# Switchgear room inspection robot with arm

**Who and why**
- Utilities and plants with 10 kV switchgear rooms want patrols and switching done without a person standing before live panels.
- One mobile robot reads panels, racks breaker trucks and works knobs and buttons.

**Business**
- 60 robots a year; build cost aim EUR 45,000 each.
- We machine, cut and bend sheet, weld, print, paint and wire in house. Regional suppliers cover forging, extrusion, moulding, casting, heat treatment, plating and circuit boards.

**Getting about**
- At most 900 long, 700 wide, 1,900 high (stowed) and 300 kg.
- 1 m/s on level floors; 4° door ramps.
- 6 hours a charge at 300 W average.
- Existing 48 V dock: two contacts 36 mm apart, 71 mm above the floor.

**Racking**
- 14 mm square shaft, centred 550 to 800 mm above the floor, its end up to 200 mm from the robot's side.
- 150 N m; 25 turns a minute.
- The robot parks within ±30 mm along the aisle. The remaining aiming error is 1.5 mm.
- A shutter covers the shaft. It opens when pushed with 80 N at a point 30 mm beside and 30 mm below the shaft's centre, and then stays open.

**Panel work**
- Knobs and buttons 1,200 to 1,800 mm high, on a panel 300 mm from the robot's side.
- 3 N m on selector knobs with blades up to 10 mm thick; room for three exchange tips.
- Arm payload 5 kg, fitted tool included; tool face to ISO 9409-1-50-4-M6.

**Inspection**
- Read meters and lamps; find hot spots and partial discharge.

**Safety**
- People may walk in at any time. Stop functions to PL d of ISO 13849-1.

**Design reasoning**

## What the room asks of the machine

Two jobs pull apart. Racking needs 150 N m at a low, known shaft. Panel work needs 3 N m almost anywhere up to 1,800 mm. The robot drives along the aisle, so both tools must work sideways.

| Question | Chosen | Rejected, and why |
|---|---|---|
| Who racks? | Separate stage on a lift | The arm's hand: wrist gears that suit 5 kg are rated 7.8 to 24 N m, not 150 |
| Drive | Two driven wheels among four castors | Four mecanum wheels: twice the gear motors, while two slides already correct the parking error |
| Lift | 20 x 5 ball screw | Belt hoist: needs a gearbox, as 1.27 N m on a 32 mm pulley lifts 80 N and the stage weighs about 275 N |
| Arm | Own joints around bought gears and motor kits | Complete bought arm: quicker, but a large purchase against the cost aim |
| Covers | Rolled sheet | Moulded shells: 60 sets a year hardly repay large tools |

## Standing firm on sprung wheels

The body is 780 x 550. Each 160 mm wheel hangs on a rocker pivoted 160 mm from its axle. The spring stands 268 mm from the pivot. Its 4 mm wire, with 7 active coils, gives about 300 N when compressed by 38 mm. So the wheel load is 300 x 268/160 + 70 N of own weight = 570 N.

- **Ramp:** a 300 kg robot on 4° needs 205 N plus about 59 N of rolling drag. That is 10.6 N m a wheel, against 18 rated. Grip at a friction of 0.5 is 570 N.
- **Ramp's foot:** with castor contacts up to 324 mm from the axle, the wheel must drop 324 x tan 4°/2 = 11 mm. It has 14. The eased springs still leave about 330 N of grip there, against 264 N for the full slope.
- **Pivot:** the wheel overhangs the rocker by 37 mm, which makes 21 N m. Two bronze bushes 14 mm long take it at about 4 MPa.

The springs leave 250 x 9.81 - 1,140 = 1,310 N on the castors. Across the robot their contacts may stand only 161 mm from the centre, so they resist 211 N m. A 300 N push at 827 mm height makes 248 N m and would rock the base. The feed is therefore limited to 150 N, although its drive is rated for 300. Racking torque acts along the longer base, where the castors resist about 360 N m. The spindle's 300 N m peak would leave a factor of 1.2, too thin with people about, so its drive is limited to the rated 200 N m, for a factor of 1.8.

## Finding and turning a square shaft

The tower is open at one end, and the stage stands in that bay. Three slides place the socket:

- **Lift:** 302 mm, with the shaft height from 525 to 827.
- **Trim:** 80 mm along the aisle, or ±40 when the robot parks for mid-stroke.
- **Feed:** 250 mm out of the side. With the shaft 26 mm inside the socket, it reaches a shaft end 224 mm away.

The gear motor gives 200 N m at 30 rpm, which is 628 W from a 750 W motor. A splined sleeve in two preloaded angular contact bearings keeps side loads off the gear.

The socket's mouth is 24 mm across and the shaft's diagonal 19.8, so it catches a 2.1 mm error. Its hexagon head tilts 1.5° to follow. It also floats 15 mm on a spring, so it can meet the square at any angle and drop in as it turns.

With the feed out, the right side carries about three quarters of the torque. Each of its two trim blocks takes 75 N m plus about 10 from weight, against 200 N m static. Size 20 rails there keep a factor above 2 at the rated 200 N m; the feed has size 15. About 170 N m (estimated) then passes from wing to carriage plate. Five M6 screws at 43 mm pitch hold it by friction: 258 mm summed lever x 9.5 kN x 0.15 = 370 N m.

A 100 N actuator pushes a steel tongue up to 20 mm past the socket to open the shutter, then draws it 60 mm behind the mouth.

## An arm sized by its shoulder

The links are 425 and 392 mm, and the wrist adds 93: 910 mm to the last axis. For a knob at 1,800 mm, that axis lies √(287² + 635²) = 697 mm from the shoulder, or up to 745 with the jaw's 52 mm offset.

I size the shoulder for 5 kg besides the 1.6 kg tool, both centred on the last axis: 59 N m for both, 24 for the wrist, 18 for the forearm and 29 for the upper arm, together 130 N m.

| Joint | Needs | Gear's rating | Motor |
|---|---|---|---|
| J2 | 130 N m | 137, size 32 | 2.4 N m |
| J3 | about 50 N m | 67, size 25 | 1.4 N m |
| J4 | about 7.6 N m, tool within the 5 kg and the load centred near the tool face | 7.8, size 14 | 0.25 N m |

J1 turns about the vertical and shares J3's set; J5 and J6 share J4's. A size 25 gear in J2 would be loaded to nearly twice its rating. The size 32 fits the same 136 mm barrel as a component set with a separate crossed roller bearing. The shoulder's 2 N m brake holds 200 N m through the 100:1 gear.

The wrist tool carries a driven jaw, a camera and a button probe. The probe is splayed by 30°, so one tool can work square to a panel while the other stays clear. Four deck nests hold exchange tips.

## Making sixty a year

| Pieces | Material | Process, and what it asks |
|---|---|---|
| Floor plate, chassis webs, middle deck, tower foot and head | S235 | Laser cut, some bent, welded; holes cut or tapped in the flat blank |
| Posts, mast uprights | S235 tube | Sawn and welded; rail seats milled 1 mm deep afterwards, so weld distortion doesn't reach the rails |
| Outer covers | DC01, 1.5 mm | Laser cut, rolled where they turn a corner, painted |
| Top deck | 6061, 15 mm | Laser cut, drilled; pocketed to 5 mm under panel fittings |
| Carriage plate, wings, feed plate, saddle, rockers | 6061 | Routed from plate |
| Bearing blocks, spindle and wrist brackets | 6061 | Milled; bores reached from opposite faces |
| Sleeve, socket | 42CrMo4 | Turned, broached, hardened; sleeve's bearing and seal tracks ground |
| Joint housings, elbow | A356 | Sand cast with walls from 4 mm, then bored; six patterns serve seven castings |
| Arm tubes | 6061 | Sawn; ends turned to suit the bores |
| Rotor shafts | Stainless 303 | Turned; flats milled for the brake |
| Racking cover, joint caps, belt guards | PA12 | Printed, with no tooling |

Motors, gears, rails, screws, controllers, scanners and battery are bought. So are the pan-tilt head with zoom and thermal pods, and the ultrasonic discharge sensor.

## Wires that move

The arm's power and bus run from board to board through the hollow joints. One outside hose serves the wrist tool. Hose loops feed the slides and racking module. A stop drops the safety contactor and separately opens the drives' safe torque-off inputs.

## Building it and getting back in

1. Weld the chassis; fit castors, wheel drives and battery.
2. Add the middle deck and base controls, then the welded tower.
3. Build the lift drive on the bench; fit it, the rails, carriage, slides and spindle.
4. Fit electronics, top deck, camera and arm.
5. Lay each unit's looms before the next closes over them; fit the covers last.

With the robot raised, the side skirt off and six screws out, a wheel draws outward 14 mm and drops through the floor plate. Two screws behind the rear hatch free the battery. The lift belt is reached through the tower's foot.

## Verdict against the brief

| Target | Verdict |
|---|---|
| Size | Met: 802 long over bumpers, 603 wide over the discharge sensor, about 1,685 high over the hose |
| 300 kg | 250 estimated; to be weighed |
| 1 m/s; 4° ramp | Met: 1.5 m/s; ramp as worked above |
| 6 h at 300 W | Missed by the sum, and still to be tested: 1,920 Wh/300 W = 6.4 h, but a 10% reserve leaves 5.8 h. 300 x 6/0.9 = 2,000 Wh, or 42 Ah, would leave nothing for ageing, so the pack needs 50 Ah: 2,400 x 0.9/300 = 7.2 h. The chassis leaves under 10 mm beside, above and in front of it, so this takes denser cells, and the supplier must confirm the fit |
| Dock | Met: 36 apart, 71 high |
| Shaft position, parking error | Met: 525 to 827 high, 224 out, ±40 |
| 150 N m, 25 rpm | Met: 200 N m, 30 rpm |
| 1.5 mm aiming error | Met by geometry: 2.1 |
| Shutter | Met: 100 N at the given point |
| Knobs and buttons | Reach and 4 N m met; 12 mm slot; clearances to be tested |
| Exchange tips | Met: four nests |
| 5 kg with tool | Met by estimate only with the load's centre near the tool face, where J4 has 0.2 N m spare; missed farther out, so J4 needs a size 17 gear, rated 24 N m, in a wider, heavier wrist. J5 then sets the limit: 7.8/(5 x 9.81) = 159 mm from its axis, or 95 beyond the tool face |
| Tool face | Met: four M6 on a 50 mm circle, 31.5 mm pilot, 63 mm face |
| Inspection | Sensors fitted; performance to be tested |
| PL d | Not shown: only the safety controller is rated for it. Each stop function, from scanner or button to contactor, drives and brakes, must be worked out to ISO 13849-1, then tested |
| EUR 45,000 | Not costed; bought parts and our own hours must be added up before release. Own joints, two driven wheels, sheet covers, sand castings and prints serve it |

The last of these weak spots only costs speed. The others stay open until the change or check named with them is done:

- With 5 kg besides the tool, J4 would need about 9.4 N m, above its rating. The larger gear covers that, but each kilogram it adds puts 9.81 x 0.817 = 8 N m on J2, which has 7 to spare, or 21 with the tool within the 5 kg.
- The lift's only brake sits on the motor, behind the belt; a broken belt lets the stage sink. The screw needs its own spring-applied brake above the top bearing, for twice the load's 275 N x 5 mm/2π = 0.22 N m, and a switch that drops it in when the belt breaks. The carriage plate passes 24 mm from the screw's axis, so the brake's size has still to be worked out, with the switch and the leads for both.
- The bay's gaps close to less than a finger, so safety there depends on the scanners stopping the lift. Their field must be worked out from the stopping times of lift, arm and moving base, to ISO 13855, and tested, as people may walk in at any time.
- The arm can reach its own deck and camera; the controller must keep it clear, with limits that have to be worked out for all six joints together.
- Motor plugs are coded, as a swap could move the wrong axis. Other like plugs have no coding; colour, label and lead length tell them apart. The stop buttons' M8 plugs leave no choice of coding, so each stop must be tried after any replugging.
- The drives limit their current, so peak torque comes at reduced speed.

The model that follows doesn't have the screw brake, the larger pack or J4's larger gear yet. Its release waits for these, the scanner field, the arm's limits, the proof of PL d and the costing.

design.py (build123d, millimetres) builds the pieces and their assembly, and ends with product, the parts list, where each made piece names the folder of its shop programs. Its other words: bodies: what moves as one, the first standing still; joins: how the copies of a body hold; joints: a tree, each at 0 in the pose drawn; stops: copies that meet at the end of a range; couples: gears, screws, belts and cables; followers: pushed along until they touch; rolls: how it runs on the floor; springs: their two ends; order: each copy with the way it comes from, and how far; show: about six seconds of the product at work; along: threaded on before the wire is fixed; yearly: how many are made in a year; spec: the ratings, loads, sizes and flows of such a product; drives: what moves each axis; tools: tool points with their payload; harnesses: wires and cables with their ends, holds and runs, cut to length. Part 1 of 6:

FILE: design.py
"""Switchgear room robot: wheeled base, tower with a racking stage, six-axis arm and pan-tilt camera."""

import math
from collections import defaultdict
from contextlib import contextmanager
from dataclasses import dataclass, replace

from build123d import *


CUT = Mode.SUBTRACT
UP, DOWN, RIGHT, LEFT, BACK, FRONT = (0, 0, 1), (0, 0, -1), (1, 0, 0), (-1, 0, 0), (0, 1, 0), (0, -1, 0)
BOTH = (-1, 1)
HERE, HALF_TURN = Location(), Rot(0, 0, 180)
STEEL, SHEET, ALU, ALU_SHEET, CAST = "mild steel S235", "steel DC01", "aluminium 6061-T6", "aluminium 5052-H32", "aluminium A356"
ACETAL, STAINLESS, ALLOY = "acetal (POM)", "stainless steel 303", "alloy steel 42CrMo4"
WHITE, BLACK, ARM_GREY, LIGHT_GREY = "#e9ebf2 paint", "#17181c paint", "#666b83 paint", "#c9ccda paint"
ANODISED, BRIGHT, GREY_ANODISED = "#15161a anodised", "aluminium", "#6c688c anodised"

# ---------------------------------------------------------------- main sizes

WIDTH, LENGTH, CORNER, SKIN = 550, 780, 75, 1.5
SIDE, END = WIDTH / 2, LENGTH / 2
SEAM = 0.5  # between neighbouring covers
EDGE_BREAK = 0.3  # on cut edges that a hand meets: routed on the flat plates, brushed on the rolled covers; small pieces are tumbled
SHORTEST_RIM = 120  # holes with a shorter rim lie under a screw's head or a button, and get no chamfer
FLOOR_Z, FLOOR_T = 32, 6  # top of the floor plate
BUMPER_H, BUMPER_OUT, BUMPER_IN = 20, 11, 10
LEDGE_Z, LEDGE_T = 203, 5  # top of the middle deck, the floor of the scanner slot
SLOT_TOP, SLOT_DEPTH = 268, 50
FOOT_Z, FOOT_T = 367, 6  # top of the tower's foot plate
SHROUD_Z, WELL_WIDTH, WELL_FRONT = 425, 426, -216
WALL_Y, JAMB_Y, JAMB_W = -40, -46, 25  # the bay's back wall, and the returns of the side panels before it
RIM_Z, RIM_TOP, DECK_FRONT = 950, 1009, -295
DECK_Z, DECK_T, HEAD_T = 1015, 15, 6
HEAD_Z = DECK_Z - DECK_T - HEAD_T
TRACK, WHEEL_D, WHEEL_W = 450, 160, 50
STAGE_X, STAGE_Y, STAGE_Z = 10, -145, 765  # middle of the lift carriage, on the rail seats
LIFT_RANGE, TRIM_STROKE, FEED_STROKE, TONGUE_STROKE, FLOAT = (-227, 75), 80, 250, 80, 15
ARM_X, ARM_Y, ARM_FOOT_H = 88, -100, 70
UPPER_ARM, FOREARM, ELBOW_OFFSET = 425, 392, 52
UPPER_ARM_RISE, FOREARM_FALL, WRIST_LEAN, WRIST_TURN = 54, 17, 6, 2  # the stowed pose, degrees
CAMERA_Y, CAMERA_Z, CAMERA_TILT = 225, 1300, 20

# ---------------------------------------------------------------- features that many pieces share

PLANES = {"x": Plane.YZ, "y": Plane.XZ, "z": Plane.XY}


def about(size, middle=0):
    return middle - size / 2, middle + size / 2


def grid(us, vs):
    return [(u, v) for u in us for v in vs]


def circle(diameter, count, start=0, middle=(0, 0)):
    turns = [math.radians(start + 360 * k / count) for k in range(count)]
    return [(middle[0] + diameter / 2 * math.cos(a), middle[1] + diameter / 2 * math.sin(a)) for a in turns]


def point(axis, level, at):
    return {"x": (level, *at), "y": (at[0], level, at[1]), "z": (*at, level)}[axis]


def frame(origin, z, x=None):
    return Plane(origin=origin, z_dir=z, x_dir=x).location


def block(x, y, z, mode=Mode.ADD):
    with Locations((sum(x) / 2, sum(y) / 2, sum(z) / 2)):
        Box(abs(x[1] - x[0]), abs(y[1] - y[0]), abs(z[1] - z[0]), mode=mode)


def rod(d, span, *places, axis="z", mode=Mode.ADD):
    """Cylinders along an axis, at places in the two other coordinates."""
    with Locations(*[frame(point(axis, sum(span) / 2, at), point(axis, 1, (0, 0))) for at in places or [(0, 0)]]):
        Cylinder(d / 2, abs(span[1] - span[0]), mode=mode)


def bore(d, span, *places, axis="z"):
    rod(d, span, *places, axis=axis, mode=CUT)


def seat(d, mouth, floor, at=(0, 0), axis="z", lead=0.4):
    """A fitted bore with a lead-in chamfer at its mouth."""
    bore(d, (mouth, floor), at, axis=axis)
    with Locations(frame(point(axis, mouth, at), point(axis, math.copysign(1, floor - mouth), (0, 0)))):
        Cone(d / 2 + lead, d / 2, lead, align=(Align.CENTER, Align.CENTER, Align.MIN), mode=CUT)


def outline(*corners):
    """A sketch through corners (u, v) or (u, v, radius)."""
    with BuildSketch(mode=Mode.PRIVATE) as sketch:
        with BuildLine():
            Polyline(*[c[:2] for c in corners], close=True)
        make_face()
        for c in corners:
            if len(c) > 2:
                fillet(sketch.vertices().sort_by_distance((c[0], c[1], 0))[0], c[2])
    return sketch.sketch


def rounded(u, v, radius):
    with BuildSketch(mode=Mode.PRIVATE) as sketch:
        with Locations((sum(u) / 2, sum(v) / 2)):
            RectangleRounded(u[1] - u[0], v[1] - v[0], radius)
    return sketch.sketch


def oblong(u, width, v=0):
    with BuildSketch(mode=Mode.PRIVATE) as sketch:
        with Locations((sum(u) / 2, v)):
            SlotOverall(u[1] - u[0], width)
    return sketch.sketch


def hexagon(flats):
    return outline(*circle(flats / math.cos(math.pi / 6), 6))


def folded(t, *corners):
    """The section of a bent sheet. One face runs through corners (u, v, inner radius); the metal lies to its left."""
    spots = [Vector(*c[:2]) for c in corners]
    ways = [(b - a).normalized() for a, b in zip(spots, spots[1:])]
    face, back = [], []
    for c, spot, come, go in zip(corners, spots, ways[:1] + ways, ways + ways[-1:]):
        other = spot + Vector(-come.Y - go.Y, come.X + go.X) * (t / (1 + come.dot(go)))
        radii = ((c[2] + t,), (c[2],))[:: 1 if come.cross(go).Z > 0 else -1] if len(c) > 2 else ((), ())
        face.append((spot.X, spot.Y, *radii[0]))
        back.append((other.X, other.Y, *radii[1]))
    return outline(*face, *back[::-1])


def prism(sketch, span, axis="z", mode=Mode.ADD):
    """Extrudes a sketch, drawn in the two other coordinates, along an axis."""
    start = Pos(point(axis, min(span), (0, 0))) * PLANES[axis].location
    extrude(start * sketch, abs(span[1] - span[0]), dir=point(axis, 1, (0, 0)), mode=mode)


def turned(*corners, at=HERE, mode=Mode.ADD):
    """Revolves corners (diameter, z) about z. A third number breaks that corner: a chamfer, or a radius if negative."""
    spots, profile = [Vector(c[0] / 2, c[1]) for c in corners], []
    for k, (c, spot) in enumerate(zip(corners, spots)):
        if len(c) > 2 and c[2] > 0:
            profile += [tuple(spot + (near - spot).normalized() * c[2])[:2] for near in (spots[k - 1], spots[(k + 1) % len(spots)])]
        else:
            profile.append((spot.X, spot.Y, *[-r for r in c[2:]]))
    revolve(at * Plane.XZ.location * outline(*profile), Axis.Z.located(at), mode=mode)


def ring(outer, inner, span):
    with BuildPart() as part:
        rod(outer, span)
        bore(inner, span)
    return part.part


def edges_broken(blank, t=SKIN):
    """A piece of sheet that is too large to tumble, with its outline, slots and windows chamfered on both sides."""
    with BuildPart() as piece:
        add(blank)
        cut_faces = piece.faces().filter_by(lambda f: f.area < t * f.outer_wire().length / 2 and min(abs(e.length - t) for e in f.edges()) < 0.01)
        chamfer([e for e in cut_faces.edges() if abs(e.length - t) > 0.01 and (not e.is_closed or e.length > SHORTEST_RIM)], EDGE_BREAK)
    return piece.part


# ---------------------------------------------------------------- screws and their holes; all go in with medium thread locker, but for covers and terminals

CAP, BUTTON, SUNK, GRUB = "Cap screw", "Button screw", "Countersunk screw", "Set screw"
STANDARD = {CAP: "ISO4762", BUTTON: "ISO7380", SUNK: "ISO10642", GRUB: "ISO4026"}
PITCH = {2: 0.4, 2.5: 0.45, 3: 0.5, 4: 0.7, 5: 0.8, 6: 1, 8: 1.25, 10: 1.5}
CLEARANCE = {2.5: 2.9, 3: 3.4, 4: 4.5, 5: 5.5, 6: 6.6, 8: 9, 10: 11}
CAP_HEAD = {2.5: 4.5, 3: 5.5, 4: 7, 5: 8.5, 6: 10, 8: 13, 10: 16}
BUTTON_HEAD = {3: 5.7, 4: 7.6, 5: 9.5, 6: 10.5, 8: 14}
KEY = {CAP: {2.5: 2, 3: 2.5, 4: 3, 5: 4, 6: 5, 8: 6, 10: 8}, BUTTON: {3: 2, 4: 2.5, 5: 3, 6: 4, 8: 5}, GRUB: {2: 0.9, 3: 1.5, 4: 2, 5: 2.5, 6: 3}}
KEY[SUNK] = KEY[BUTTON]


@dataclass
class Screws:
    """A pattern of like screws. Each place lies under a head; grip is the length that passes through clearance holes."""

    kind: str
    d: int
    length: int
    grip: float
    places: list

    @property
    def name(self):
        return f"{self.kind} M{self.d}x{self.length}"

    @property
    def thread_end(self):
        return self.length + 2 * PITCH[self.d]

    def seen_from(self, place):
        return self.moved(place.inverse())

    def moved(self, *places):
        return Screws(self.kind, self.d, self.length, self.grip, [place * p for place in places for p in self.places])


def screws(kind, d, length, grip, way, level, spots):
    """Screws whose heads look along way and bear at that level."""
    axis = "xyz"[[abs(w) for w in way].index(1)]
    return Screws(kind, d, length, grip, [frame(point(axis, level, at), way) for at in spots])


def radial_screws(kind, d, length, grip, diameter, z, angles):
    return Screws(kind, d, length, grip, [Rot(0, 0, a) * frame((diameter / 2, 0, z), RIGHT) for a in angles])


def cut_at(places, *profile):
    section = Face(Wire.make_polygon([(0, 0, profile[0][1]), *[(d / 2, 0, z) for d, z in profile if d], (0, 0, profile[-1][1])]))
    cutter = Solid.revolve(section, 360, Axis.Z)
    add([cutter.moved(p) for p in places], mode=CUT)


def clear(*patterns, sink=0, loose=0):
    """Clearance holes: countersunk for such screws, and counterbored if the head lies sink below the face. Loose ones leave that much to set."""
    for s in patterns:
        hole, head, cone = max(CLEARANCE[s.d], s.d + loose), CAP_HEAD[s.d] + max(1, loose), 2.24 * s.d
        top = [(head, sink), (head, 0), (hole, 0)] if sink else [(hole, 0.5)]
        if s.kind == SUNK:
            top = [(cone + 2 * sink + 1, sink + 0.5), (hole, (hole - cone) / 2)]
        cut_at(s.places, *top, (hole, -s.grip - 0.5))


def tap(*patterns, through=0):
    """Tapped holes: blind with the tap drill's run-out, or through a wall of that thickness."""
    for s in patterns:
        core, floor = s.d - PITCH[s.d], -s.thread_end - 2 * PITCH[s.d]
        end = [(s.d, -s.grip - through - 0.5)] if through else [(s.d, -s.thread_end), (core, -s.thread_end), (core, floor), (0, floor - 0.3 * core)]
        cut_at(s.places, (s.d, 0.5 - s.grip), *end)


def threads(*patterns, depth=0):
    """The tapped holes of a bought unit."""
    return [{"male": False, "d": s.d, "pitch": PITCH[s.d], "from": spot(p, 0, 0, -s.grip), "to": spot(p, 0, 0, -s.grip - depth if depth else -s.thread_end)}
            for s in patterns for p in s.places]


def axial_thread(male, d, pitch, span):
    return {"male": male, "d": d, "pitch": pitch, "from": [0, 0, span[0]], "to": [0, 0, span[1]]}


def make_screw(kind, d, length):
    top = {CAP: d, BUTTON: 0.55 * d}.get(kind, 0)
    with BuildPart() as screw:
        if kind == CAP:
            head = [(d, 0), (CAP_HEAD[d], 0), (CAP_HEAD[d], top)]
        elif kind == BUTTON:
            head = [(d, 0), (BUTTON_HEAD[d], 0), (BUTTON_HEAD[d], 0.15 * d), (0.8 * BUTTON_HEAD[d], 0.36 * d), (0.85 * d, top)]
        else:
            head = [(d, -0.62 * d), (2.24 * d, 0)] if kind == SUNK else [(d, 0)]
        turned((0, -length), (0.8 * d, -length), (d, 0.1 * d - length), *head, (0, top))
        prism(hexagon(KEY[kind][d]), (top - 0.45 * d, top), mode=CUT)
    return screw.part


# ---------------------------------------------------------------- parts list

PIECES = {}


def spot(place, x=0, y=0, z=0):
    return [round(v, 4) for v in (place * Pos(x, y, z)).position]


def heading(place, way=UP):
    return [round(v, 6) for v in (place * Pos(way)).position - place.position]


def title(function):
    return function.__name__.removeprefix("make_").replace("_", " ").capitalize()


def made(material, finish, **more):
    def listed(function):
        PIECES[title(function)] = {"folder": function.__name__.removeprefix("make_"), "material": material, "finish": finish, **more}
        return function
    return listed


def bought(name, finish, grams=None, **more):
    def listed(function):
        PIECES[title(function)] = {"bought": name, "finish": finish, **({"grams": grams} if grams else {}), **more}
        return function
    return listed


# ---------------------------------------------------------------- bearings, rails, ball screws, servos and belts as sold

BEARINGS = {"688": (8, 16, 5), "6002": (15, 32, 9), "6700": (10, 15, 4), "6802": (15, 24, 5), "6803": (17, 26, 5), "6805": (25, 37, 7),
            "798": (8, 19, 6), "7002": (15, 32, 9), "7907": (35, 55, 10)}
SPECIAL_BEARINGS = {"6700": ("thin section", 2), "798": ("angular contact", 7), "7002": ("angular contact", 30), "7907": ("angular contact", 74)}  # kind and grams
for code, sizes in BEARINGS.items():
    for which in ("inner", "outer"):
        PIECES[f"Bearing {code} {which} ring"] = {"bought": f"BEARING {code}"} if code not in SPECIAL_BEARINGS else {
            "bought": "{} ball bearing {}, {} x {} x {}".format(SPECIAL_BEARINGS[code][0], code, *sizes), "material": "bearing steel", "finish": "bright steel",
            "grams": SPECIAL_BEARINGS[code][1] / 2}
PRESS = 0.01  # on the outer rings, and on the journals of made shafts
SEATS = {code: round(outside - PRESS, 2) for code, (_, outside, _) in BEARINGS.items()}


def make_bearing_ring(code, which):
    inside, outside, width = BEARINGS[code]
    race = inside + 0.32 * (outside - inside)
    return ring(race, inside, (0, width)) if which == "inner" else ring(outside, race + 0.5, (0, width))


@dataclass
class Guide:
    """A profile rail along x on z = 0, and its block."""

    width: float
    height: float
    pitch: float
    screw: int
    screw_length: int
    sink: float
    top: float
    block_width: float
    block_length: float
    holes: tuple
    thread_depth: float

    def rail_screws(self, length):
        count = int((length - 12) // self.pitch) + 1
        under = self.height - self.sink
        return screws(CAP, self.screw, self.screw_length, under, UP, under, [((k - (count - 1) / 2) * self.pitch, 0) for k in range(count)])

    def block_screws(self, grip, length):
        return screws(CAP, self.screw, length, grip, UP, self.top + grip, grid(about(self.holes[0]), about(self.holes[1])))

    def section(self, play):
        half, waist, high = self.width / 2 + play, 0.38 * self.width + play, self.height
        side = [(half, 0), (half, 0.45 * high + play), (waist, 0.55 * high + play), (waist, 0.7 * high - play), (half, 0.8 * high - play), (half, high + play)]
        return outline(*side, *[(-u, v) for u, v in side[::-1]])

    def rail(self, length):
        with BuildPart() as rail:
            prism(self.section(0), about(length), "x")
            clear(self.rail_screws(length), sink=self.sink)
        return rail.part

    def carriage(self):
        with BuildPart() as carriage:
            block(about(0.68 * self.block_length), about(self.block_width), (0.28 * self.height, self.top))
            block(about(self.block_length), about(self.block_width - 1), (0.28 * self.height, self.top - 1))  # end caps with wipers
            prism(self.section(0.04), about(self.block_length), "x", CUT)
            bore(self.screw, (self.top - self.thread_depth, self.top), *grid(about(self.holes[0]), about(self.holes[1])))
        return carriage.part

    @property
    def threads(self):
        return threads(self.block_screws(0, 0), depth=self.thread_depth)


GUIDE_20 = Guide(width=20, height=17.5, pitch=60, screw=5, screw_length=16, sink=8.5, top=30, block_width=44, block_length=77.5, holes=(36, 32), thread_depth=6)
GUIDE_15 = Guide(width=15, height=15, pitch=60, screw=4, screw_length=20, sink=5.3, top=28, block_width=34, block_length=61.4, holes=(26, 26), thread_depth=5)
GUIDE_12 = Guide(width=12, height=8, pitch=25, screw=3, screw_length=10, sink=4.5, top=13, block_width=27, block_length=45.4, holes=(20, 20), thread_depth=3.5)


KEY_WIDTH = {6: 2, 8: 3, 10: 3, 14: 5}  # DIN 6885, by the shaft


def parallel_key(shaft, span):
    """It comes fitted in its shaft, on the side of x."""
    block((0, shaft / 2 + 0.4 * KEY_WIDTH[shaft]), about(KEY_WIDTH[shaft] - 0.02), span)


@dataclass
class BallScrew:
    """Along z, with the shoulder for the fixed bearings on z = 0. The nut's flange seats on its own z = 0, with its body above."""

    d: float
    journal: float
    journal_length: float
    lock_length: float
    end: float
    end_length: float
    nut: float
    nut_length: float
    flange: float
    flats: float
    bolt_circle: float
    screw: int
    flange_t: float = 10

    def shaft(self, length, tail=0):
        neck = -self.journal_length - self.lock_length
        with BuildPart() as shaft:
            rod(self.d, (0, length))
            rod(self.journal, (neck, length + tail))
            rod(self.end, (neck - self.end_length, neck))
            parallel_key(self.end, (neck - self.end_length + 2, neck - 3))
        return shaft.part

    @property
    def lock_thread(self):
        return [axial_thread(True, self.journal, 1, (2 - self.journal_length, -self.journal_length - self.lock_length))]

    @property
    def nut_screws(self):
        return screws(CAP, self.screw, 20 if self.screw > 4 else 16, self.flange_t, DOWN, -self.flange_t, circle(self.bolt_circle, 4, 45))

    def ball_nut(self):
        with BuildPart() as nut:
            rod(self.flange, (-self.flange_t, 0))
            block(about(self.flange), about(self.flats), (-self.flange_t, 0), Mode.INTERSECT)
            rod(self.nut - 0.04, (0, self.nut_length))
            bore(self.d + 0.1, (-self.flange_t, self.nut_length))
            clear(self.nut_screws)
        return nut.part


SCREW_20 = BallScrew(d=20, journal=15, journal_length=24, lock_length=8, end=10, end_length=23, nut=36, nut_length=41, flange=58, flats=44, bolt_circle=47, screw=6)
SCREW_12 = BallScrew(d=12, journal=8, journal_length=14, lock_length=8, end=6, end_length=18, nut=24, nut_length=24, flange=40, flats=30, bolt_circle=32, screw=4)


@dataclass
class Servo:
    """A square motor or gear motor: its flange on z = 0, the shaft above, the body below."""

    square: float
    length: float
    pilot: float
    bolt_circle: float
    screw: int
    shaft: float
    shaft_length: float
    socket: Location
    pilot_h: float = 2.5

    def flange_screws(self, grip, length):
        return screws(CAP, self.screw, length, grip, UP, grip, circle(self.bolt_circle, 4, 45))

    @property
    def threads(self):
        return threads(self.flange_screws(0, 0), depth=2.4 * self.screw)

    def case(self, gear_length=0, motor_square=0):
        rear = motor_square or self.square
        with BuildPart() as case:
            prism(rounded(about(self.square), about(self.square), 3), (-3 * self.screw, 0))
            if gear_length:
                rod(self.square - 1, (-gear_length, 0))
            prism(rounded(about(rear), about(rear), rear / 6), (-self.length, -gear_length))
            rod(self.pilot - 0.04, (0, self.pilot_h))
            with Locations(self.socket):
                Cylinder(8, 6, align=(Align.CENTER, Align.CENTER, Align.MAX))
            bore(self.shaft + 0.1, (-20, self.pilot_h))
            bore(self.screw, (-2.4 * self.screw, 0), *circle(self.bolt_circle, 4, 45))
        return case.part

    def output(self, keyed=False):
        with BuildPart() as shaft:
            turned((0, -19.9), (self.shaft, -19.9), (self.shaft, self.shaft_length, 0.5), (0, self.shaft_length))
            if keyed:
                parallel_key(self.shaft, (self.shaft_length - 20, self.shaft_length - 2))
        return shaft.part


SLIDE_SERVO = Servo(square=40, length=70, pilot=30, bolt_circle=46, screw=4, shaft=8, shaft_length=30, socket=frame((0, 24, -58), BACK))
LIFT_SERVO = Servo(square=60, length=135, pilot=50, bolt_circle=70, screw=5, shaft=14, shaft_length=30, socket=frame((0, 0, -139), DOWN))
WHEEL_SERVO = Servo(square=62, length=176, pilot=50, bolt_circle=70, screw=5, shaft=46, shaft_length=31, socket=frame((0, 34, -150), BACK))
SPINDLE_SERVO = Servo(square=90, length=225, pilot=80, bolt_circle=100, screw=6, shaft=25, shaft_length=44, socket=frame((22, 56, -48), DOWN), pilot_h=4)
KNOB_SERVO = Servo(square=40, length=125, pilot=26, bolt_circle=36, screw=3, shaft=10, shaft_length=45, socket=frame((-24, 0, -112), LEFT))
TAKE_UP, NUT_PLAY = 1.6, 0.6  # a motor shifts in its holes to tension the belt; a ball nut finds its place on the screw before it is tightened
GUARD_WALL, GUARD_POST = 1.8, 24
GUARD_SCREWS = screws(CAP, 3, 8, 4, DOWN, -4, grid([GUARD_POST], about(11)))


@dataclass
class BeltDrive:
    """It hangs under a face on z = 0: the screw's pulley about z, and the motor's at x = centres. 

    Each pulley is keyed, and has its one flange beside its hub: the motor's above the belt, the screw's below it.
    So the motor's pulley, the belt and the screw's pulley slide on in turn, and both set screws lie open."""

    d: float
    width: float
    hub: float
    hub_length: float
    shafts: tuple
    centres: float

    @property
    def teeth(self):
        return -self.hub_length - self.width - 2, -self.hub_length - 1

    def set_screw(self, shaft):
        z = self.teeth[1] + self.hub_length - 3 if shaft == self.shafts[1] else self.teeth[0] - self.hub_length + 3
        return radial_screws(GRUB, 4, 6, shaft / 2 + 6 - self.hub / 2, shaft + 12, z, [90])

    def pulley(self, shaft):
        way = 1 if shaft == self.shafts[1] else -1
        free, flange = self.teeth[::way]
        with BuildPart() as pulley:
            turned((shaft, free), (self.d, free, 0.4), (self.d, flange), (self.d + 5, flange), (self.d + 5, flange + way), (self.hub, flange + way),
                   (self.hub, flange + way * self.hub_length), (shaft, flange + way * self.hub_length))
            block((0, shaft / 2 + 0.46 * KEY_WIDTH[shaft]), about(KEY_WIDTH[shaft]), (free, flange + way * self.hub_length), CUT)
            tap(self.set_screw(shaft), through=(self.hub - shaft) / 2 + 1)
        return pulley.part

    def belt(self):
        with BuildPart() as belt:
            for across, mode in ((self.d + 3, Mode.ADD), (self.d, CUT)):
                prism(oblong((-across / 2, self.centres + across / 2), across), about(self.width, sum(self.teeth) / 2), mode=mode)
        return belt.part

    def guard(self):
        """A cup, whose screws pass through a post inside the belt's loop."""
        room, deep = self.d + 6.5, self.hub_length + 1.5 - self.teeth[0]
        with BuildPart() as guard:
            for across, depth, mode in ((room + 2 * GUARD_WALL, deep + GUARD_WALL, Mode.ADD), (room, deep, CUT)):
                prism(oblong((-across / 2, self.centres + (TAKE_UP + across) / 2), across), (-depth, 0), mode=mode)
            prism(rounded(about(9.5, GUARD_POST), about(21), 4), (-deep, 0))
            clear(GUARD_SCREWS, sink=deep)
        return guard.part

    def threads(self, shaft):
        return threads(self.set_screw(shaft), depth=(self.hub - shaft) / 2)


LIFT_BELT = BeltDrive(d=30.7, width=15, hub=26, hub_length=7, shafts=(SCREW_20.end, LIFT_SERVO.shaft), centres=55)
SLIDE_BELT = BeltDrive(d=24.6, width=10, hub=20, hub_length=7, shafts=(SCREW_12.end, SLIDE_SERVO.shaft), centres=50)


def make_standoff(length):
    with BuildPart() as post:
        prism(hexagon(5.5), (0, length))
        rod(3, (-4, 0))
        bore(3, (length - 7, length))
    return post.part


STANDOFFS = (12, 18, 25, 30)
for size in STANDOFFS:
    PIECES[f"Standoff M3x{size}"] = {"bought": f"hexagon standoff M3 x {size}, male-female", "material": "brass", "finish": "nickel", "grams": round(0.2 * size, 1),
                                     "threads": [axial_thread(True, 3, 0.5, (0, -4)), axial_thread(False, 3, 0.5, (size, size - 7))]}


@dataclass
class Case:
    """A boxed electric unit on z = 0, with two ears and one or two rows of sockets on top. Further sockets stand between the rows."""

    length: float
    width: float
    height: float
    sockets: tuple
    between: tuple = ()

    @property
    def screws(self):
        return screws(BUTTON, 4, 6, 2, UP, 2, grid(about(self.length + 12), about(self.width - 16)))

    def socket(self, name):
        rows = 2 if len(self.sockets) > 3 else 1
        column, row = divmod(self.sockets.index(name), rows) if name in self.sockets else (self.between.index(name) + 0.5, (rows - 1) / 2)
        columns = math.ceil(len(self.sockets) / rows)
        return Pos(((column + 0.5) / columns - 0.5) * self.length, ((row + 0.5) / rows - 0.5) * self.width, self.height + 4)

    def case(self):
        with BuildPart() as case:
            prism(rounded(about(self.length), about(self.width), 3), (0, self.height))
            block(about(self.length + 24), about(self.width), (0, 2))
            rod(15, (self.height, self.height + 4), *[spot(self.socket(name))[:2] for name in self.sockets + self.between if name])
            with Locations(*[(0, y, z) for y in about(self.width) for z in range(10, self.height - 4, 7)]):
                Box(self.length - 16, 4, 3, mode=CUT)  # cooling ribs
            clear(self.screws)
        return case.part


# ---------------------------------------------------------------- chassis and wheels

WEB_X, WEB_T, WEB_END, WEB_FLANGE = 115, 6, 372, 45
UNDER_LEDGE = LEDGE_Z - LEDGE_T
AXLE_Z = WHEEL_D / 2
CASTOR_X, CASTOR_Y, CASTOR_H, CASTOR_WHEEL, CASTOR_TRAIL = 185, 300, 100, 75, 24
CASTOR_PLACES = [turn * Pos(x, CASTOR_Y, CASTOR_H) for turn in (HERE, HALF_TURN) for x in about(2 * CASTOR_X)]
CASTOR_SCREWS = screws(CAP, 6, 10, 3, DOWN, -3, grid(about(60), about(50)))
ROCKER_X, ROCKER_T, PIVOT_D, SPRING_Y = 188, 16, 14, 108
PIVOT_Y, PIVOT_Z, ROCKER_SWING = -160, -24, 5  # both pivots lie ahead of the axle; 14 of wheel travel each way takes a 5 degree ramp
DRIVE_PLACES = [Pos(x, 0, AXLE_Z) for x in (ROCKER_X, -ROCKER_X)]  # on the axle, in the middle of the rocker
DRIVE_FLOOR = FLOOR_Z - AXLE_Z
WHEEL_MOTOR = frame((-ROCKER_T / 2, 0, 0), RIGHT, BACK)
WHEEL_MOTOR_SCREWS = WHEEL_SERVO.flange_screws(ROCKER_T, 25).moved(WHEEL_MOTOR)
TREAD = about(WHEEL_W, TRACK / 2 - ROCKER_X + ROCKER_T / 2)
WHEEL_SEAT, WHEEL_WEB, WHEEL_PILOT, WHEEL_PULL = WHEEL_SERVO.shaft_length, 8, 20, 14  # drawn out by WHEEL_PULL, a wheel drops through the floor plate
WHEEL_SCREWS = screws(CAP, 5, 16, WHEEL_WEB, UP, WHEEL_SEAT + WHEEL_WEB, circle(36, 6))
BUSH_D, BUSH_LENGTH, PIN_PRESS = 20, 14, 0.03  # the pin is fast in the rocker; a bush in each cheek of the fork takes the overhung wheel's moment
FORK_GAP = ROCKER_T + 0.4
FORK_W = FORK_GAP + 2 * BUSH_LENGTH
FORK_SCREWS = screws(CAP, 6, 16, 10, UP, DRIVE_FLOOR + 10, grid(about(30), about(60, PIVOT_Y)))
SPRING_SEAT, SPRING_FITTED, SPRING_FREE, SPRING_OUTER, SPRING_WIRE, PEG_COLLAR, PEG_H = -8, 70, 108, 40, 4, 4, 26.5  # 570 N on each wheel
SPRING_TOP = SPRING_SEAT + SPRING_FITTED + 2 * PEG_COLLAR
PEG_PLACE, SPRING_CAP_PLACE = frame((0, SPRING_Y, SPRING_SEAT), UP), frame((0, SPRING_Y, SPRING_TOP), DOWN)
PEG_SCREW = screws(CAP, 4, 16, 11, UP, 11, [(0, 0)])
BRIDGE_FEET, BRIDGE_SPAN, BRIDGE_W, BRIDGE_T = 134, 56, 40, 5
JACK_TRAVEL = 16  # with the jack screw backed off and the wheel hanging, the spring is slack
BRIDGE_TOP = SPRING_TOP + JACK_TRAVEL
JACK_SCREW = screws(CAP, 8, 35, 0, UP, BRIDGE_TOP + BRIDGE_T, [(0, SPRING_Y)])  # the longest ISO 4762 M8 that is threaded to its head
BRIDGE_SCREWS = screws(CAP, 6, 12, BRIDGE_T, UP, DRIVE_FLOOR + BRIDGE_T, grid(about(112), about(20, SPRING_Y)))
BUFFER_AT, BUFFER_H = (0, 62), 8
BATTERY_PLACE, BATTERY_SIZE, TRAY_T = Pos(0, 205, FLOOR_Z), (200, 290, 150), 2
EAR_W, FRONT_EAR_W, EAR_T, EAR_Y, KEEPER_T, BATTERY_WAY = 140, 100, 2, BATTERY_SIZE[1] / 2 + 10, 8, 220
BATTERY_SCREWS = screws(CAP, 6, 10, TRAY_T + EAR_T, UP, TRAY_T + EAR_T, grid(about(110), [EAR_Y]))
BATTERY_KEEPER_SCREWS = screws(CAP, 6, 16, TRAY_T + KEEPER_T, UP, TRAY_T + KEEPER_T, grid(about(FRONT_EAR_W + 24), [-EAR_Y]))
DOCK_PLACE, DOCK_CONTACTS, DOCK_T, CONTACT_D = Pos(0, 11 - END, FLOOR_Z), grid(about(36), [39]), 14, 11
DOCK_SCREWS = screws(CAP, 5, 16, 10, UP, 10, grid(about(96), [24]))
CONTACT_SCREW = screws(CAP, 5, 8, 1, DOWN, -1, [(0, 0)])
LEDGE_SCREWS = screws(CAP, 6, 12, LEDGE_T, UP, LEDGE_Z, grid(about(168), (-325, -115, 115, 325)))

SERVO_DRIVE = Case(150, 90, 45, ("supply", "bus", "supply out", "bus out", "limit 1", "limit 2", "motor 1", "motor 2"), ("enable", None, "enable out"))
CONTACTOR = Case(78, 50, 58, ("coil", "line", "load"))
WHEEL_DRIVE_PLACE, CHARGE_CONTACTOR_PLACE = Pos(0, -190, FLOOR_Z) * Rot(0, 0, 90), Pos(0, -311, FLOOR_Z) * HALF_TURN


def plan(grow=0, front=-END):
    return rounded(about(WIDTH + 2 * grow), (front - grow, END + grow), CORNER + grow)


def floor_plate_blank():
    span = (FLOOR_Z - FLOOR_T, FLOOR_Z)
    with BuildPart() as plate:
        prism(plan(5), span)
        bore(130, span, *[spot(p)[:2] for p in CASTOR_PLACES])
        for side in BOTH:
            prism(rounded(about(WHEEL_W + 20, side * (TRACK / 2 + 5)), about(WHEEL_D + 6), 6), span, mode=CUT)
            prism(rounded(about(ROCKER_T + 16, side * (ROCKER_X + 5)), about(92), 6), span, mode=CUT)  # the rocker droops into it
        tap(FORK_SCREWS.moved(*DRIVE_PLACES), BRIDGE_SCREWS.moved(*DRIVE_PLACES), BATTERY_SCREWS.moved(BATTERY_PLACE),
            BATTERY_KEEPER_SCREWS.moved(BATTERY_PLACE), DOCK_SCREWS.moved(DOCK_PLACE), SERVO_DRIVE.screws.moved(WHEEL_DRIVE_PLACE),
            CONTACTOR.screws.moved(CHARGE_CONTACTOR_PLACE), through=FLOOR_T)
        bore(6, span, *[spot(p, *BUFFER_AT)[:2] for p in DRIVE_PLACES])
        underside = plate.faces().sort_by(Axis.Z)[0]
        chamfer([e for e in underside.edges() if e.is_closed and e.length < SHORTEST_RIM], EDGE_BREAK)  # the open ends of the tapped holes
    return plate.part


@made(STEEL, BLACK)
def make_floor_plate():
    return edges_broken(floor_plate_blank(), FLOOR_T)


@made(STEEL, BLACK)
def make_chassis_web():
    with BuildPart() as web:
        prism(folded(WEB_T, (WEB_X, FLOOR_Z), (WEB_X, UNDER_LEDGE, WEB_T), (WEB_X - WEB_FLANGE, UNDER_LEDGE)), about(2 * WEB_END), "y")
        prism(rounded(about(80), (0, 166), 10), about(12, WEB_X), "x", CUT)  # the gear motor swings in here
        for end in BOTH:
            prism(rounded(about(110, end * 140), (70, 160), 12), about(12, WEB_X), "x", CUT)
            prism(rounded(about(110, end * 305), (120, 160), 12), about(12, WEB_X), "x", CUT)  # the battery's leads pass here
        tap(LEDGE_SCREWS, through=WEB_T)
    return web.part


@made(STEEL, BLACK)
def make_castor_bridge():
    with BuildPart() as bridge:
        prism(folded(WEB_T, (-72, FLOOR_Z - CASTOR_H), (-72, 0, WEB_T), (42, 0)), about(2 * (CASTOR_X - WEB_X)), "x")
        tap(CASTOR_SCREWS, through=WEB_T)
    return bridge.part


CASTOR = "AGV castor with polyurethane tread 75 x 25, 100 high, 75 kg"
CASTOR_AXLE = (-CASTOR_TRAIL, CASTOR_WHEEL / 2 - CASTOR_H)


@bought(CASTOR, "zinc steel", 130, material="steel")
def make_castor_plate():
    with BuildPart() as plate:
        prism(rounded(about(77), about(67), 6), (-3, 0))
        rod(54, (-10, -3))
        rod(12, (-18, -10))
        clear(CASTOR_SCREWS)
    return plate.part


@bought(CASTOR, "zinc steel", 190, material="steel")
def make_castor_fork():
    y, z = CASTOR_AXLE
    with BuildPart() as fork:
        rod(54, (-19, -10.1))
        for side in BOTH:
            prism(outline((20, -18), (-20, -18), (y - 12, z - 9, 8), (y + 8, z - 9, 8)), about(3, side * 15.5), "x")
        rod(8, about(38), CASTOR_AXLE, axis="x")
        bore(12.1, (-18.1, -10))
    return fork.part


@bought(CASTOR, "dark grey plastic", 130, material="polyurethane")
def make_castor_wheel():
    with BuildPart() as wheel:
        turned((8.1, -13.8), (22, -13.8), (26, -12.5), (CASTOR_WHEEL, -12.5, -4), (CASTOR_WHEEL, 12.5, -4), (26, 12.5), (22, 13.8), (8.1, 13.8))
    return wheel.part


@made(ALU, BRIGHT)
def make_rocker():  # the motor goes in from either side
    nose, tail, (low, high), across = PIVOT_Y - 16, SPRING_Y + 20, about(32, PIVOT_Z), about(ROCKER_T)
    with BuildPart() as rocker:
        prism(outline((nose, low, 14), (-36, -35), (36, -35, 8), (48, -20, 8), (tail, -20, 4), (tail, SPRING_SEAT, 2),
                      (74, SPRING_SEAT, 20), (36, 35, 8), (-36, 35, 8), (nose, high - 4, 14)), across, "x")
        for mouth, far in (across, across[::-1]):
            seat(WHEEL_SERVO.pilot, mouth, far, axis="x")
        seat(PIVOT_D, *across, (PIVOT_Y, PIVOT_Z), "x")
        clear(WHEEL_MOTOR_SCREWS)
        tap(PEG_SCREW.moved(PEG_PLACE))
    return rocker.part


@bought("sintered bronze bush 14 x 20 x 14", "bronze", 15, material="sintered bronze")
def make_pivot_bush():
    return ring(BUSH_D + 0.04, PIVOT_D + 0.02, (0, BUSH_LENGTH))


@made(ALU, BRIGHT)
def make_pivot_fork():
    across, top = about(FORK_W), PIVOT_Z + BUSH_D / 2 + 8
    with BuildPart() as fork:
        block(across, about(76, PIVOT_Y), (DRIVE_FLOOR, DRIVE_FLOOR + 10))
        block(across, about(40, PIVOT_Y), (DRIVE_FLOOR, top))
        block(about(FORK_GAP), about(76, PIVOT_Y), (DRIVE_FLOOR + 5, top), CUT)
        for mouth, far in (across, across[::-1]):
            seat(BUSH_D, mouth, far, (PIVOT_Y, PIVOT_Z), "x")
        clear(FORK_SCREWS)
    return fork.part


@made(STAINLESS, "stainless steel")
def make_pivot_pin():
    journal, tight, (near, far) = PIVOT_D - 0.04, PIVOT_D + PIN_PRESS, about(ROCKER_T, FORK_W / 2)
    with BuildPart() as pin:
        turned((0, 0), (journal, 0, 1), (journal, near), (tight, near + 0.5), (tight, far - 0.5), (journal, far), (journal, FORK_W, 1), (0, FORK_W))
    return pin.part


def spring_guide():
    nose = SPRING_OUTER - 2 * SPRING_WIRE - 1
    turned((0, 0), (SPRING_OUTER + 2, 0), (SPRING_OUTER + 2, PEG_COLLAR), (nose, PEG_COLLAR), (nose, 10), (nose - 3, PEG_H), (0, PEG_H))


@made(ACETAL, "black plastic")
def make_spring_peg():
    with BuildPart() as peg:
        spring_guide()
        clear(PEG_SCREW, sink=PEG_H)
    return peg.part


@made(ALU, BRIGHT)
def make_spring_cap():  # the jack screw's tip bears on the floor of its hole
    with BuildPart() as cap:
        spring_guide()
        bore(JACK_SCREW.d + 0.2, (0, JACK_SCREW.length - BRIDGE_T - JACK_TRAVEL))
    return cap.part


@made("spring steel", "blackened steel")
def make_wheel_spring():
    return ring(SPRING_OUTER, SPRING_OUTER - 2 * SPRING_WIRE, (0, SPRING_FITTED))


@made(STEEL, BLACK)
def make_spring_bridge():
    feet, legs, t = about(BRIDGE_FEET), about(BRIDGE_SPAN), BRIDGE_T
    with BuildPart() as bridge:
        prism(folded(t, (feet[0], DRIVE_FLOOR), (legs[0], DRIVE_FLOOR, t), (legs[0], BRIDGE_TOP, t), (legs[1], BRIDGE_TOP, t),
                     (legs[1], DRIVE_FLOOR, t), (feet[1], DRIVE_FLOOR)), about(BRIDGE_W, SPRING_Y), "y")
        clear(BRIDGE_SCREWS)
        tap(JACK_SCREW, through=t)
    return bridge.part


def rubber_buffer(d, high, stud):
    with BuildPart() as buffer:
        turned((0, -stud), (6, -stud), (6, 0), (d, 0), (d, high, -4), (0, high))
    return buffer.part


@bought("rubber buffer 20 x 8, stud M6", "black rubber", 8, material="rubber NR", threads=[axial_thread(True, 6, 1, (0, -6))])
def make_rocker_buffer():
    return rubber_buffer(20, BUFFER_H, FLOOR_T)


WHEEL_GEAR_MOTOR = "planetary gear servo motor 48 V 400 W, 16 to 1, 18 N m, with output flange, encoder and 1.3 N m brake"


@bought(WHEEL_GEAR_MOTOR, "black paint", 3010, threads=WHEEL_SERVO.threads)
def make_wheel_motor():
    return WHEEL_SERVO.case(gear_length=58, motor_square=60)


@bought(WHEEL_GEAR_MOTOR, "bright steel", 450, threads=threads(WHEEL_SCREWS))
def make_wheel_motor_shaft():
    with BuildPart() as shaft:
        add(WHEEL_SERVO.output())
        rod(WHEEL_PILOT - 0.04, (0, WHEEL_SEAT + 2))
        tap(WHEEL_SCREWS)
    return shaft.part


@bought("drive wheel 160 x 50, polyurethane on cast iron, pilot 20, six holes on 36", "dark grey plastic", 2800, material="polyurethane on cast iron")
def make_drive_wheel():
    web = WHEEL_SEAT + WHEEL_WEB
    with BuildPart() as wheel:
        turned((WHEEL_PILOT, WHEEL_SEAT, 0.4), (116, WHEEL_SEAT), (122, TREAD[0]), (WHEEL_D, TREAD[0], -5), (WHEEL_D, TREAD[1], -5), (122, TREAD[1]), (116, web), (WHEEL_PILOT, web))
        clear(WHEEL_SCREWS)
    return wheel.part


@made(SHEET, BLACK)
def make_battery_tray():
    half = BATTERY_SIZE[0] / 2 + 5
    with BuildPart() as tray:
        prism(folded(TRAY_T, (-half, 30), (-half, 0, TRAY_T), (half, 0, TRAY_T), (half, 30)), about(BATTERY_SIZE[1] + 40), "y")
        clear(BATTERY_SCREWS, BATTERY_KEEPER_SCREWS)
    return tray.part


@made(ALU, BRIGHT)
def make_battery_keeper():  # only the pack's narrow front ear slides under it; the two screws at the hatch free the pack
    with BuildPart() as keeper:
        block(about(FRONT_EAR_W + 44), about(16, -EAR_Y), (TRAY_T, TRAY_T + KEEPER_T))
        block(about(FRONT_EAR_W + 2), about(16, -EAR_Y), (TRAY_T, TRAY_T + EAR_T + 0.5), CUT)
        clear(BATTERY_KEEPER_SCREWS)
    return keeper.part


BATTERY_SOCKETS = {name: frame((side * 18, BATTERY_SIZE[1] / 2 + 13, 108), (side, 0, 0), UP) for name, side in (("load", 1), ("charge", -1))}  # just inside the hatch


@bought("LiFePO4 battery pack 48 V 40 Ah with BMS protection, thermistor and 40 A fuse", "#27407a paint", 19000)
def make_battery():
    across, along, high = BATTERY_SIZE
    end, (x, y, z) = along / 2, spot(BATTERY_SOCKETS["load"])
    with BuildPart() as pack:
        prism(rounded(about(across), about(along), 8), (TRAY_T, TRAY_T + high))
        block(about(FRONT_EAR_W), (-end - 19, 0), (TRAY_T, TRAY_T + EAR_T))
        block(about(EAR_W), (0, end + 19), (TRAY_T, TRAY_T + EAR_T))
        block(about(2 * x), (end, y + 11), about(42, z))  # both sockets
        prism(folded(6, (-42, end), (-42, end + 28, 6), (42, end + 28, 6), (42, end)), about(14, 62))  # handle
        clear(BATTERY_SCREWS)
    return pack.part


@bought("two-axis servo drive 48 V, 20 A an axis and 40 A peak, CAN, with brake outputs and safe torque off", "dark grey paint", 650)
def make_servo_drive():
    return SERVO_DRIVE.case()


@made(ACETAL, "black plastic")
def make_dock_block():
    with BuildPart() as dock:
        block(about(120), (0, DOCK_T), (0, 64))
        block(about(120), (0, 34), (0, 10))
        bore(CONTACT_D, (0, DOCK_T), *DOCK_CONTACTS, axis="y")
        clear(DOCK_SCREWS)
    return dock.part


@made("brass C360", "nickel")
def make_dock_contact():  # its shank passes right through the block, so the cable's lug is clamped on metal
    with BuildPart() as contact:
        turned((0, 0), (CONTACT_D - 0.1, 0, 0.5), (CONTACT_D - 0.1, DOCK_T), (20, DOCK_T), (20, DOCK_T + 5, 1), (0, DOCK_T + 5))
        tap(CONTACT_SCREW)
    return contact.part


@bought("large washer ISO 7093 M5, 15 x 1", "zinc steel", 1.2, material="steel")
def make_wide_washer():
    return ring(15, 5.3, (0, 1))


# ---------------------------------------------------------------- middle deck and the base's covers

SKIRT = (FLOOR_Z + BUMPER_H + SEAM, UNDER_LEDGE - SEAM)
HATCH_X, HATCH_LOCKS = 158, grid(about(234), [178])
DOCK_NOTCH = (112, 70, 91)  # width below, width above, top
ROLL = CORNER - SKIN
LUG_W, LUG_T, LUG_LONG, LUG_SHORT, LUG_HOLES = 30, 4, 78, 40, (27, 64)
UNDER_FOOT = FOOT_Z - FOOT_T
UPPER_COVER = (SLOT_TOP, UNDER_FOOT - SEAM)
WAIST_X, WAIST_Y, WAIST_T = SIDE - SLOT_DEPTH, END - SLOT_DEPTH, 2
PILLARS, PILLAR_D = [*grid(about(270), (-305, -130, 305)), *grid(about(390), [-45])], 30
PILLAR_LOWER_SCREWS = screws(CAP, 10, 25, LEDGE_T, DOWN, UNDER_LEDGE, PILLARS)
PILLAR_UPPER_SCREWS = screws(CAP, 10, 25, FOOT_T, UP, FOOT_Z, PILLARS)
SCANNER_PLACE, SCANNER_D = Pos(219, -341, UNDER_LEDGE) * Rot(0, 0, 45), 64
SCANNER_SCREWS = screws(BUTTON, 4, 12, LEDGE_T, UP, LEDGE_T, grid(about(44), [46]))
SCANNER_SOCKET = frame((0, 62, -35), BACK)
LIGHT_PLACE, LIGHT_LENGTH = Pos(WAIST_X, -25, LEDGE_Z), 510
LIGHT_SCREWS = screws(BUTTON, 4, 8, WAIST_T, LEFT, -WAIST_T, grid((-215, 200), [12]))
LIGHT_LEAD = frame((0, 170, 12), LEFT)
PANEL_Y, PANEL_Z, BUTTON_HOLE, ISOLATOR_HOLE = (-25, 90), 232, 22.3, 30.5  # IEC 60947-5-1 mounting holes
PANEL_SCREWS = screws(BUTTON, 4, 8, 2, UP, LEDGE_Z + 2, grid([SIDE - 14], (PANEL_Y[0] + 7, PANEL_Y[1] - 7)))
START_PLACE, SIDE_STOP_PLACE = (frame((SIDE, y, PANEL_Z), RIGHT, BACK) for y in (5, 52))
ISOLATOR_PLACE, SELECTOR_PLACE = (frame((SIDE, y, 174), RIGHT, BACK) for y in (-205, 62))


def lug_place(side, y, z, way):
    """A lug that stands behind the side skin, from a plate's face along way."""
    return frame((side * (SIDE - SKIN), y, z), (-side, 0, 0), way)


def lug_screws(places, holes=LUG_HOLES):
    return screws(BUTTON, 4, 8, SKIN, DOWN, -SKIN, grid(holes, [0])).moved(*places)


SKIRT_LUGS = [lug_place(side, y, UNDER_LEDGE, DOWN) for side in BOTH for y in (-270, -140, 140, 270)]
HATCH_LUGS = [turn * frame((x, SKIN - END, UNDER_LEDGE), BACK, DOWN) for turn in (HERE, HALF_TURN) for x, _ in HATCH_LOCKS]
HATCH_SCREWS = screws(BUTTON, 8, 12, SKIN + 2, FRONT, -END - 2, HATCH_LOCKS)
COVER_LUGS = [frame((0, SKIN - END, UNDER_FOOT), BACK, DOWN), *[lug_place(side, -40, UNDER_FOOT, DOWN) for side in BOTH]]


def lug(length, thread, holes, thick=LUG_T):
    with BuildPart() as tab:
        prism(outline((0, -LUG_W / 2), (length, -LUG_W / 2, 4), (length, LUG_W / 2, 4), (0, LUG_W / 2)), (0, thick))
        bore(thread, (0, thick), *grid(holes, [0]))
    return tab.part


@made(STEEL, WHITE)
def make_skirt_lug():
    return lug(LUG_LONG, 4, LUG_HOLES)


PIECES["Cover lug"] = {**PIECES["Skirt lug"], "finish": BLACK}


@made(STEEL, BLACK)
def make_short_lug():
    return lug(LUG_SHORT, 4, LUG_HOLES[:1])


@made(STEEL, WHITE)
def make_hatch_lug():
    return lug(34, 8, [UNDER_LEDGE - HATCH_LOCKS[0][1]], thick=8)


@made("rubber EPDM", "black rubber")
def make_bumper():
    span = about(BUMPER_H)
    with BuildPart() as bumper:
        prism(plan(BUMPER_OUT), span)
        prism(plan(-BUMPER_IN), span, mode=CUT)
        block((-WIDTH, 0), about(2 * LENGTH), span, CUT)
        block(about(BATTERY_WAY), (0, LENGTH), span, CUT)  # the battery slides out here
    return bumper.part


@made("rubber EPDM", "black rubber")
def make_hatch_bumper():
    with BuildPart() as bumper:
        block(about(BATTERY_WAY - 2), (END, END + 10), (FLOOR_Z + SEAM, SKIRT[0]))
    return bumper.part


NAVIGATION = Case(110, 90, 45, ("stage", "supply", "network", "wheels", "safety"))
SAFETY = Case(150, 90, 45, ("stop 1", "scanner 1", "start", "selector", "contactor", "service", "stop 2", "navigation", "supply", "scanner 2"), (None, "charging", "wheel enable", "tower enable"))
CONVERTER = Case(110, 70, 38, ("terminals",))
BASE_UNITS = {
    "Navigation controller": (NAVIGATION, Pos(-128, -42, LEDGE_Z) * Rot(0, 0, -90)),
    "Safety controller": (SAFETY, Pos(0, -262, LEDGE_Z) * HALF_TURN),
    "Converter": (CONVERTER, Pos(-168, 200, LEDGE_Z) * Rot(0, 0, 90)),
    "Contactor": (CONTACTOR, Pos(160, 205, LEDGE_Z) * Rot(0, 0, 90)),
}
BOARD_PLACE, BOARD_SIZE, BOARD_T = Pos(0, 215, LEDGE_Z + STANDOFFS[0]), (130, 170), 1.6
BOARD_HOLES = grid(about(BOARD_SIZE[0] - 10), (*about(BOARD_SIZE[1] - 10), *about(54)))
PLUG_X, DRIVE_OUTLETS = -42, (-64, -45, -26)
BOARD_SCREWS = screws(CAP, 3, 6, BOARD_T, UP, BOARD_T, BOARD_HOLES)
LEDGE_WAY, FOOT_WAY = (about(116), (-195, 100), 6), (about(206), (55, 275), 25)  # cable ways in the middle deck and the tower's foot
LEAD_HOLES, LEAD_HOLE_D, MAST_HOLE_D = grid(about(330), [-205]), 56, 30
STRIP_WALL, STRIP_LIP = 1, 2

def edge_strip(way, span, axis="z"):
    (left, right), (front, back), radius = way
    inside, lips = (rounded((left - by, right + by), (front - by, back + by), radius + by) for by in (-STRIP_WALL, STRIP_LIP))
    low, high = span[0] - STRIP_WALL, span[1] + STRIP_WALL
    with BuildPart() as strip:
        prism(rounded(*way), span, axis)
        prism(lips, (low, span[0]), axis)
        prism(lips, (span[1], high), axis)
        prism(inside, (low, high), axis, CUT)
    return strip.part


@bought("grommet edge strip for 5 plate, 810 long", "black rubber", 12, material="rubber EPDM")
def make_deck_edge_strip():
    return edge_strip(LEDGE_WAY, (UNDER_LEDGE, LEDGE_Z))


@bought("grommet edge strip for 6 plate, 810 long", "black rubber", 13, material="rubber EPDM")
def make_foot_edge_strip():
    return edge_strip(FOOT_WAY, (UNDER_FOOT, FOOT_Z))


@made(STEEL, WHITE)
def make_middle_deck():
    span = (UNDER_LEDGE, LEDGE_Z)
    with BuildPart() as deck:
        prism(plan(), span)
        prism(rounded(*LEDGE_WAY), span, mode=CUT)
        for turn in (HERE, HALF_TURN):
            bore(SCANNER_D + 2, span, spot(turn * SCANNER_PLACE)[:2])
            clear(SCANNER_SCREWS.moved(turn * SCANNER_PLACE))
        bore(LEAD_HOLE_D, span, *LEAD_HOLES)
        bore(16, span, *[spot(p)[:2] for p in JACK_SCREW.moved(*DRIVE_PLACES).places])  # for the jack screws' key
        clear(LEDGE_SCREWS, PILLAR_LOWER_SCREWS)
        tap(PANEL_SCREWS, *[case.screws.moved(place) for case, place in BASE_UNITS.values()], through=LEDGE_T)
        bore(3, span, *[spot(BOARD_PLACE, *at)[:2] for at in BOARD_HOLES])
    return deck.part


@made(SHEET, WHITE)
def make_waist_wall():
    with BuildPart() as wall:
        prism(folded(WAIST_T, (WAIST_X, -290), (WAIST_X, 235, 2), (160, WAIST_Y, 2), (-160, WAIST_Y)), (LEDGE_Z, SLOT_TOP + 4))
        clear(LIGHT_SCREWS.moved(LIGHT_PLACE))
        bore(14, about(10, WAIST_X), spot(LIGHT_PLACE * LIGHT_LEAD)[1:], axis="x")
        prism(rounded((PANEL_Y[0] + 10, PANEL_Y[1] - 15), (PANEL_Z - 17, PANEL_Z + 20), 4), about(10, WAIST_X), "x", CUT)  # for the buttons
    return wall.part


@made(ALU, BRIGHT)
def make_pillar():
    high = UNDER_FOOT - LEDGE_Z
    with BuildPart() as pillar:
        turned((0, 0), (PILLAR_D, 0), (PILLAR_D, high), (0, high))
        tap(screws(CAP, 10, 20, 0, DOWN, 0, [(0, 0)]), screws(CAP, 10, 20, 0, UP, high, [(0, 0)]))
    return pillar.part


SCANNER = "safety laser scanner 270 degrees, 24 V 8 W"


@bought(SCANNER, "black plastic", 560, threads=threads(SCANNER_SCREWS))
def make_scanner():
    with BuildPart() as scanner:
        prism(outline((-38, -38, 37), (38, -38, 37), (38, 58, 6), (-38, 58, 6)), (-60, 0))
        rod(14, (58, 62), (0, -35), axis="y")
        tap(SCANNER_SCREWS)
    return scanner.part


@bought(SCANNER, "#5c0a12 plastic", 140)
def make_scanner_window():
    with BuildPart() as window:
        turned((0, 0), (SCANNER_D - 4, 0), (SCANNER_D - 4, 10), (SCANNER_D, 50), (SCANNER_D, 58, -3), (0, 58))
    return window.part


@bought("LED light strip 24 V 6 W, green, in a polycarbonate diffuser", "#2bf05a plastic", 190, material="PC", threads=threads(LIGHT_SCREWS))
def make_light_strip():
    with BuildPart() as strip:
        prism(outline((0, 0), (28, 0), (28, 7), (8, 22), (0, 22)), about(LIGHT_LENGTH), "y")
        block((0, 28), [y - LIGHT_PLACE.position.Y for y in PANEL_Y], (10, 22), CUT)
        tap(LIGHT_SCREWS)
    return strip.part


@made(SHEET, WHITE)
def make_button_panel():
    with BuildPart() as panel:
        prism(folded(2, (SIDE - 21, LEDGE_Z), (SIDE, LEDGE_Z, 2), (SIDE, PANEL_Z + 17)), PANEL_Y, "y")
        bore(BUTTON_HOLE, about(6, SIDE), *[spot(p)[1:] for p in (START_PLACE, SIDE_STOP_PLACE)], axis="x")
        clear(PANEL_SCREWS)
    return panel.part


def panel_switch(*head, size=22):
    """An operator for a panel 1 to 6 thick: its collar on z = 0, the contacts behind."""
    turned((0, -SWITCH_DEPTH), (size - 2, -SWITCH_DEPTH), (size - 2, -24), (size, -24), (size, 0), (size + 6, 0), *head)


SWITCH_DEPTH, SWITCH_THREAD = 42, [axial_thread(True, 22, 1, (0, -24))]


@bought("compact emergency stop with M8 socket, 30 mm mushroom, twist release, 2 NC", "#b0121e plastic", 45, threads=SWITCH_THREAD)
def make_emergency_stop_button():
    with BuildPart() as button:
        panel_switch((28, 6), (18, 8), (18, 14), (30, 15), (30, 26, -5), (0, 26))
    return button.part


@bought("lit push button 22 mm, 24 V, 1 NO", "stainless steel", 35, threads=SWITCH_THREAD)
def make_start_button():
    with BuildPart() as button:
        panel_switch((28, 4, 1.5), (19, 4), (19, 3), (0, 3))
    return button.part


def rotary_switch(collar, size):
    with BuildPart() as switch:
        panel_switch((collar, 0), (collar, 9, 2), (0, 9), size=size)
        prism(oblong(about(collar - 5), 9), (9, 26))
    return switch.part


@bought("battery isolator switch 30 mm, two poles, 60 V 50 A", "black plastic", 110, threads=[axial_thread(True, 30, 1.5, (0, -24))])
def make_isolator_switch():
    return rotary_switch(42, 30)


@bought("mode selector switch 22 mm, 24 V, 2 positions", "black plastic", 40, threads=SWITCH_THREAD)
def make_selector_switch():
    return rotary_switch(30, 22)


def thin_nut(flats, thread):
    with BuildPart() as nut:
        prism(hexagon(flats), (0, 4))
        bore(thread, (0, 4))
    return nut.part


@bought("panel nut M22 x 1", "nickel", 5, material="brass", threads=[axial_thread(False, 22, 1, (0, 4))])
def make_panel_nut():
    return thin_nut(26, 22)


@bought("panel nut M30 x 1.5", "nickel", 13, material="brass", threads=[axial_thread(False, 30, 1.5, (0, 4))])
def make_isolator_nut():
    return thin_nut(36, 30)


def side_skirt():
    prism(folded(SKIN, (HATCH_X + 1, -END), (SIDE, -END, ROLL), (SIDE, END, ROLL), (HATCH_X + 1, END)), SKIRT)
    clear(lug_screws(SKIRT_LUGS))
    corner = Pos(SIDE - CORNER, CORNER - END) * Rot(0, 0, -80)
    window = corner * Plane.XZ.location * outline((CORNER - 5, 161), (CORNER + 5, 161), (CORNER + 5, 181), (CORNER - 5, 181))
    revolve(window, Axis.Z.located(corner), 25, mode=CUT)  # the scanner's display is read through it


def left_skirt_blank():
    with BuildPart() as skirt:
        side_skirt()
    return skirt.part


@made(SHEET, WHITE)
def make_left_skirt():
    return edges_broken(left_skirt_blank())


def right_skirt_blank():
    with BuildPart() as skirt:
        side_skirt()
        for d, place in ((ISOLATOR_HOLE, ISOLATOR_PLACE), (BUTTON_HOLE, SELECTOR_PLACE)):
            bore(d, about(6, SIDE), spot(place)[1:], axis="x")
    return skirt.part


@made(SHEET, WHITE)
def make_right_skirt():
    return edges_broken(right_skirt_blank())


def hatch():
    prism(rounded(about(2 * HATCH_X), SKIRT, 2), (-END, SKIN - END), "y")
    clear(HATCH_SCREWS)


@made(SHEET, WHITE)
def make_front_hatch():
    below, above, top = DOCK_NOTCH
    with BuildPart() as panel:
        hatch()
        prism(outline((-below / 2, SKIRT[0]), (below / 2, SKIRT[0]), (above / 2, top, 6), (-above / 2, top, 6)), about(6, -END), "y", CUT)
    return panel.part


@made(SHEET, WHITE)
def make_battery_hatch():
    with BuildPart() as panel:
        hatch()
        block(about(BATTERY_WAY - 2), (-END, SKIN - END), (FLOOR_Z + SEAM, SKIRT[0]))
    return panel.part


@made("rubber EPDM", "black rubber")
def make_seam_strip():
    with BuildPart() as strip:
        prism(outline((0, SKIRT[0]), (10, SKIRT[0]), (10, 140), (19, 148), (19, SKIRT[1], 4), (0, SKIRT[1])), about(2), "y")
    return strip.part


def wrap(front, back, span):
    """A band round the robot's front end."""
    prism(folded(SKIN, (-SIDE, back), (-SIDE, front, ROLL), (SIDE, front, ROLL), (SIDE, back)), span)
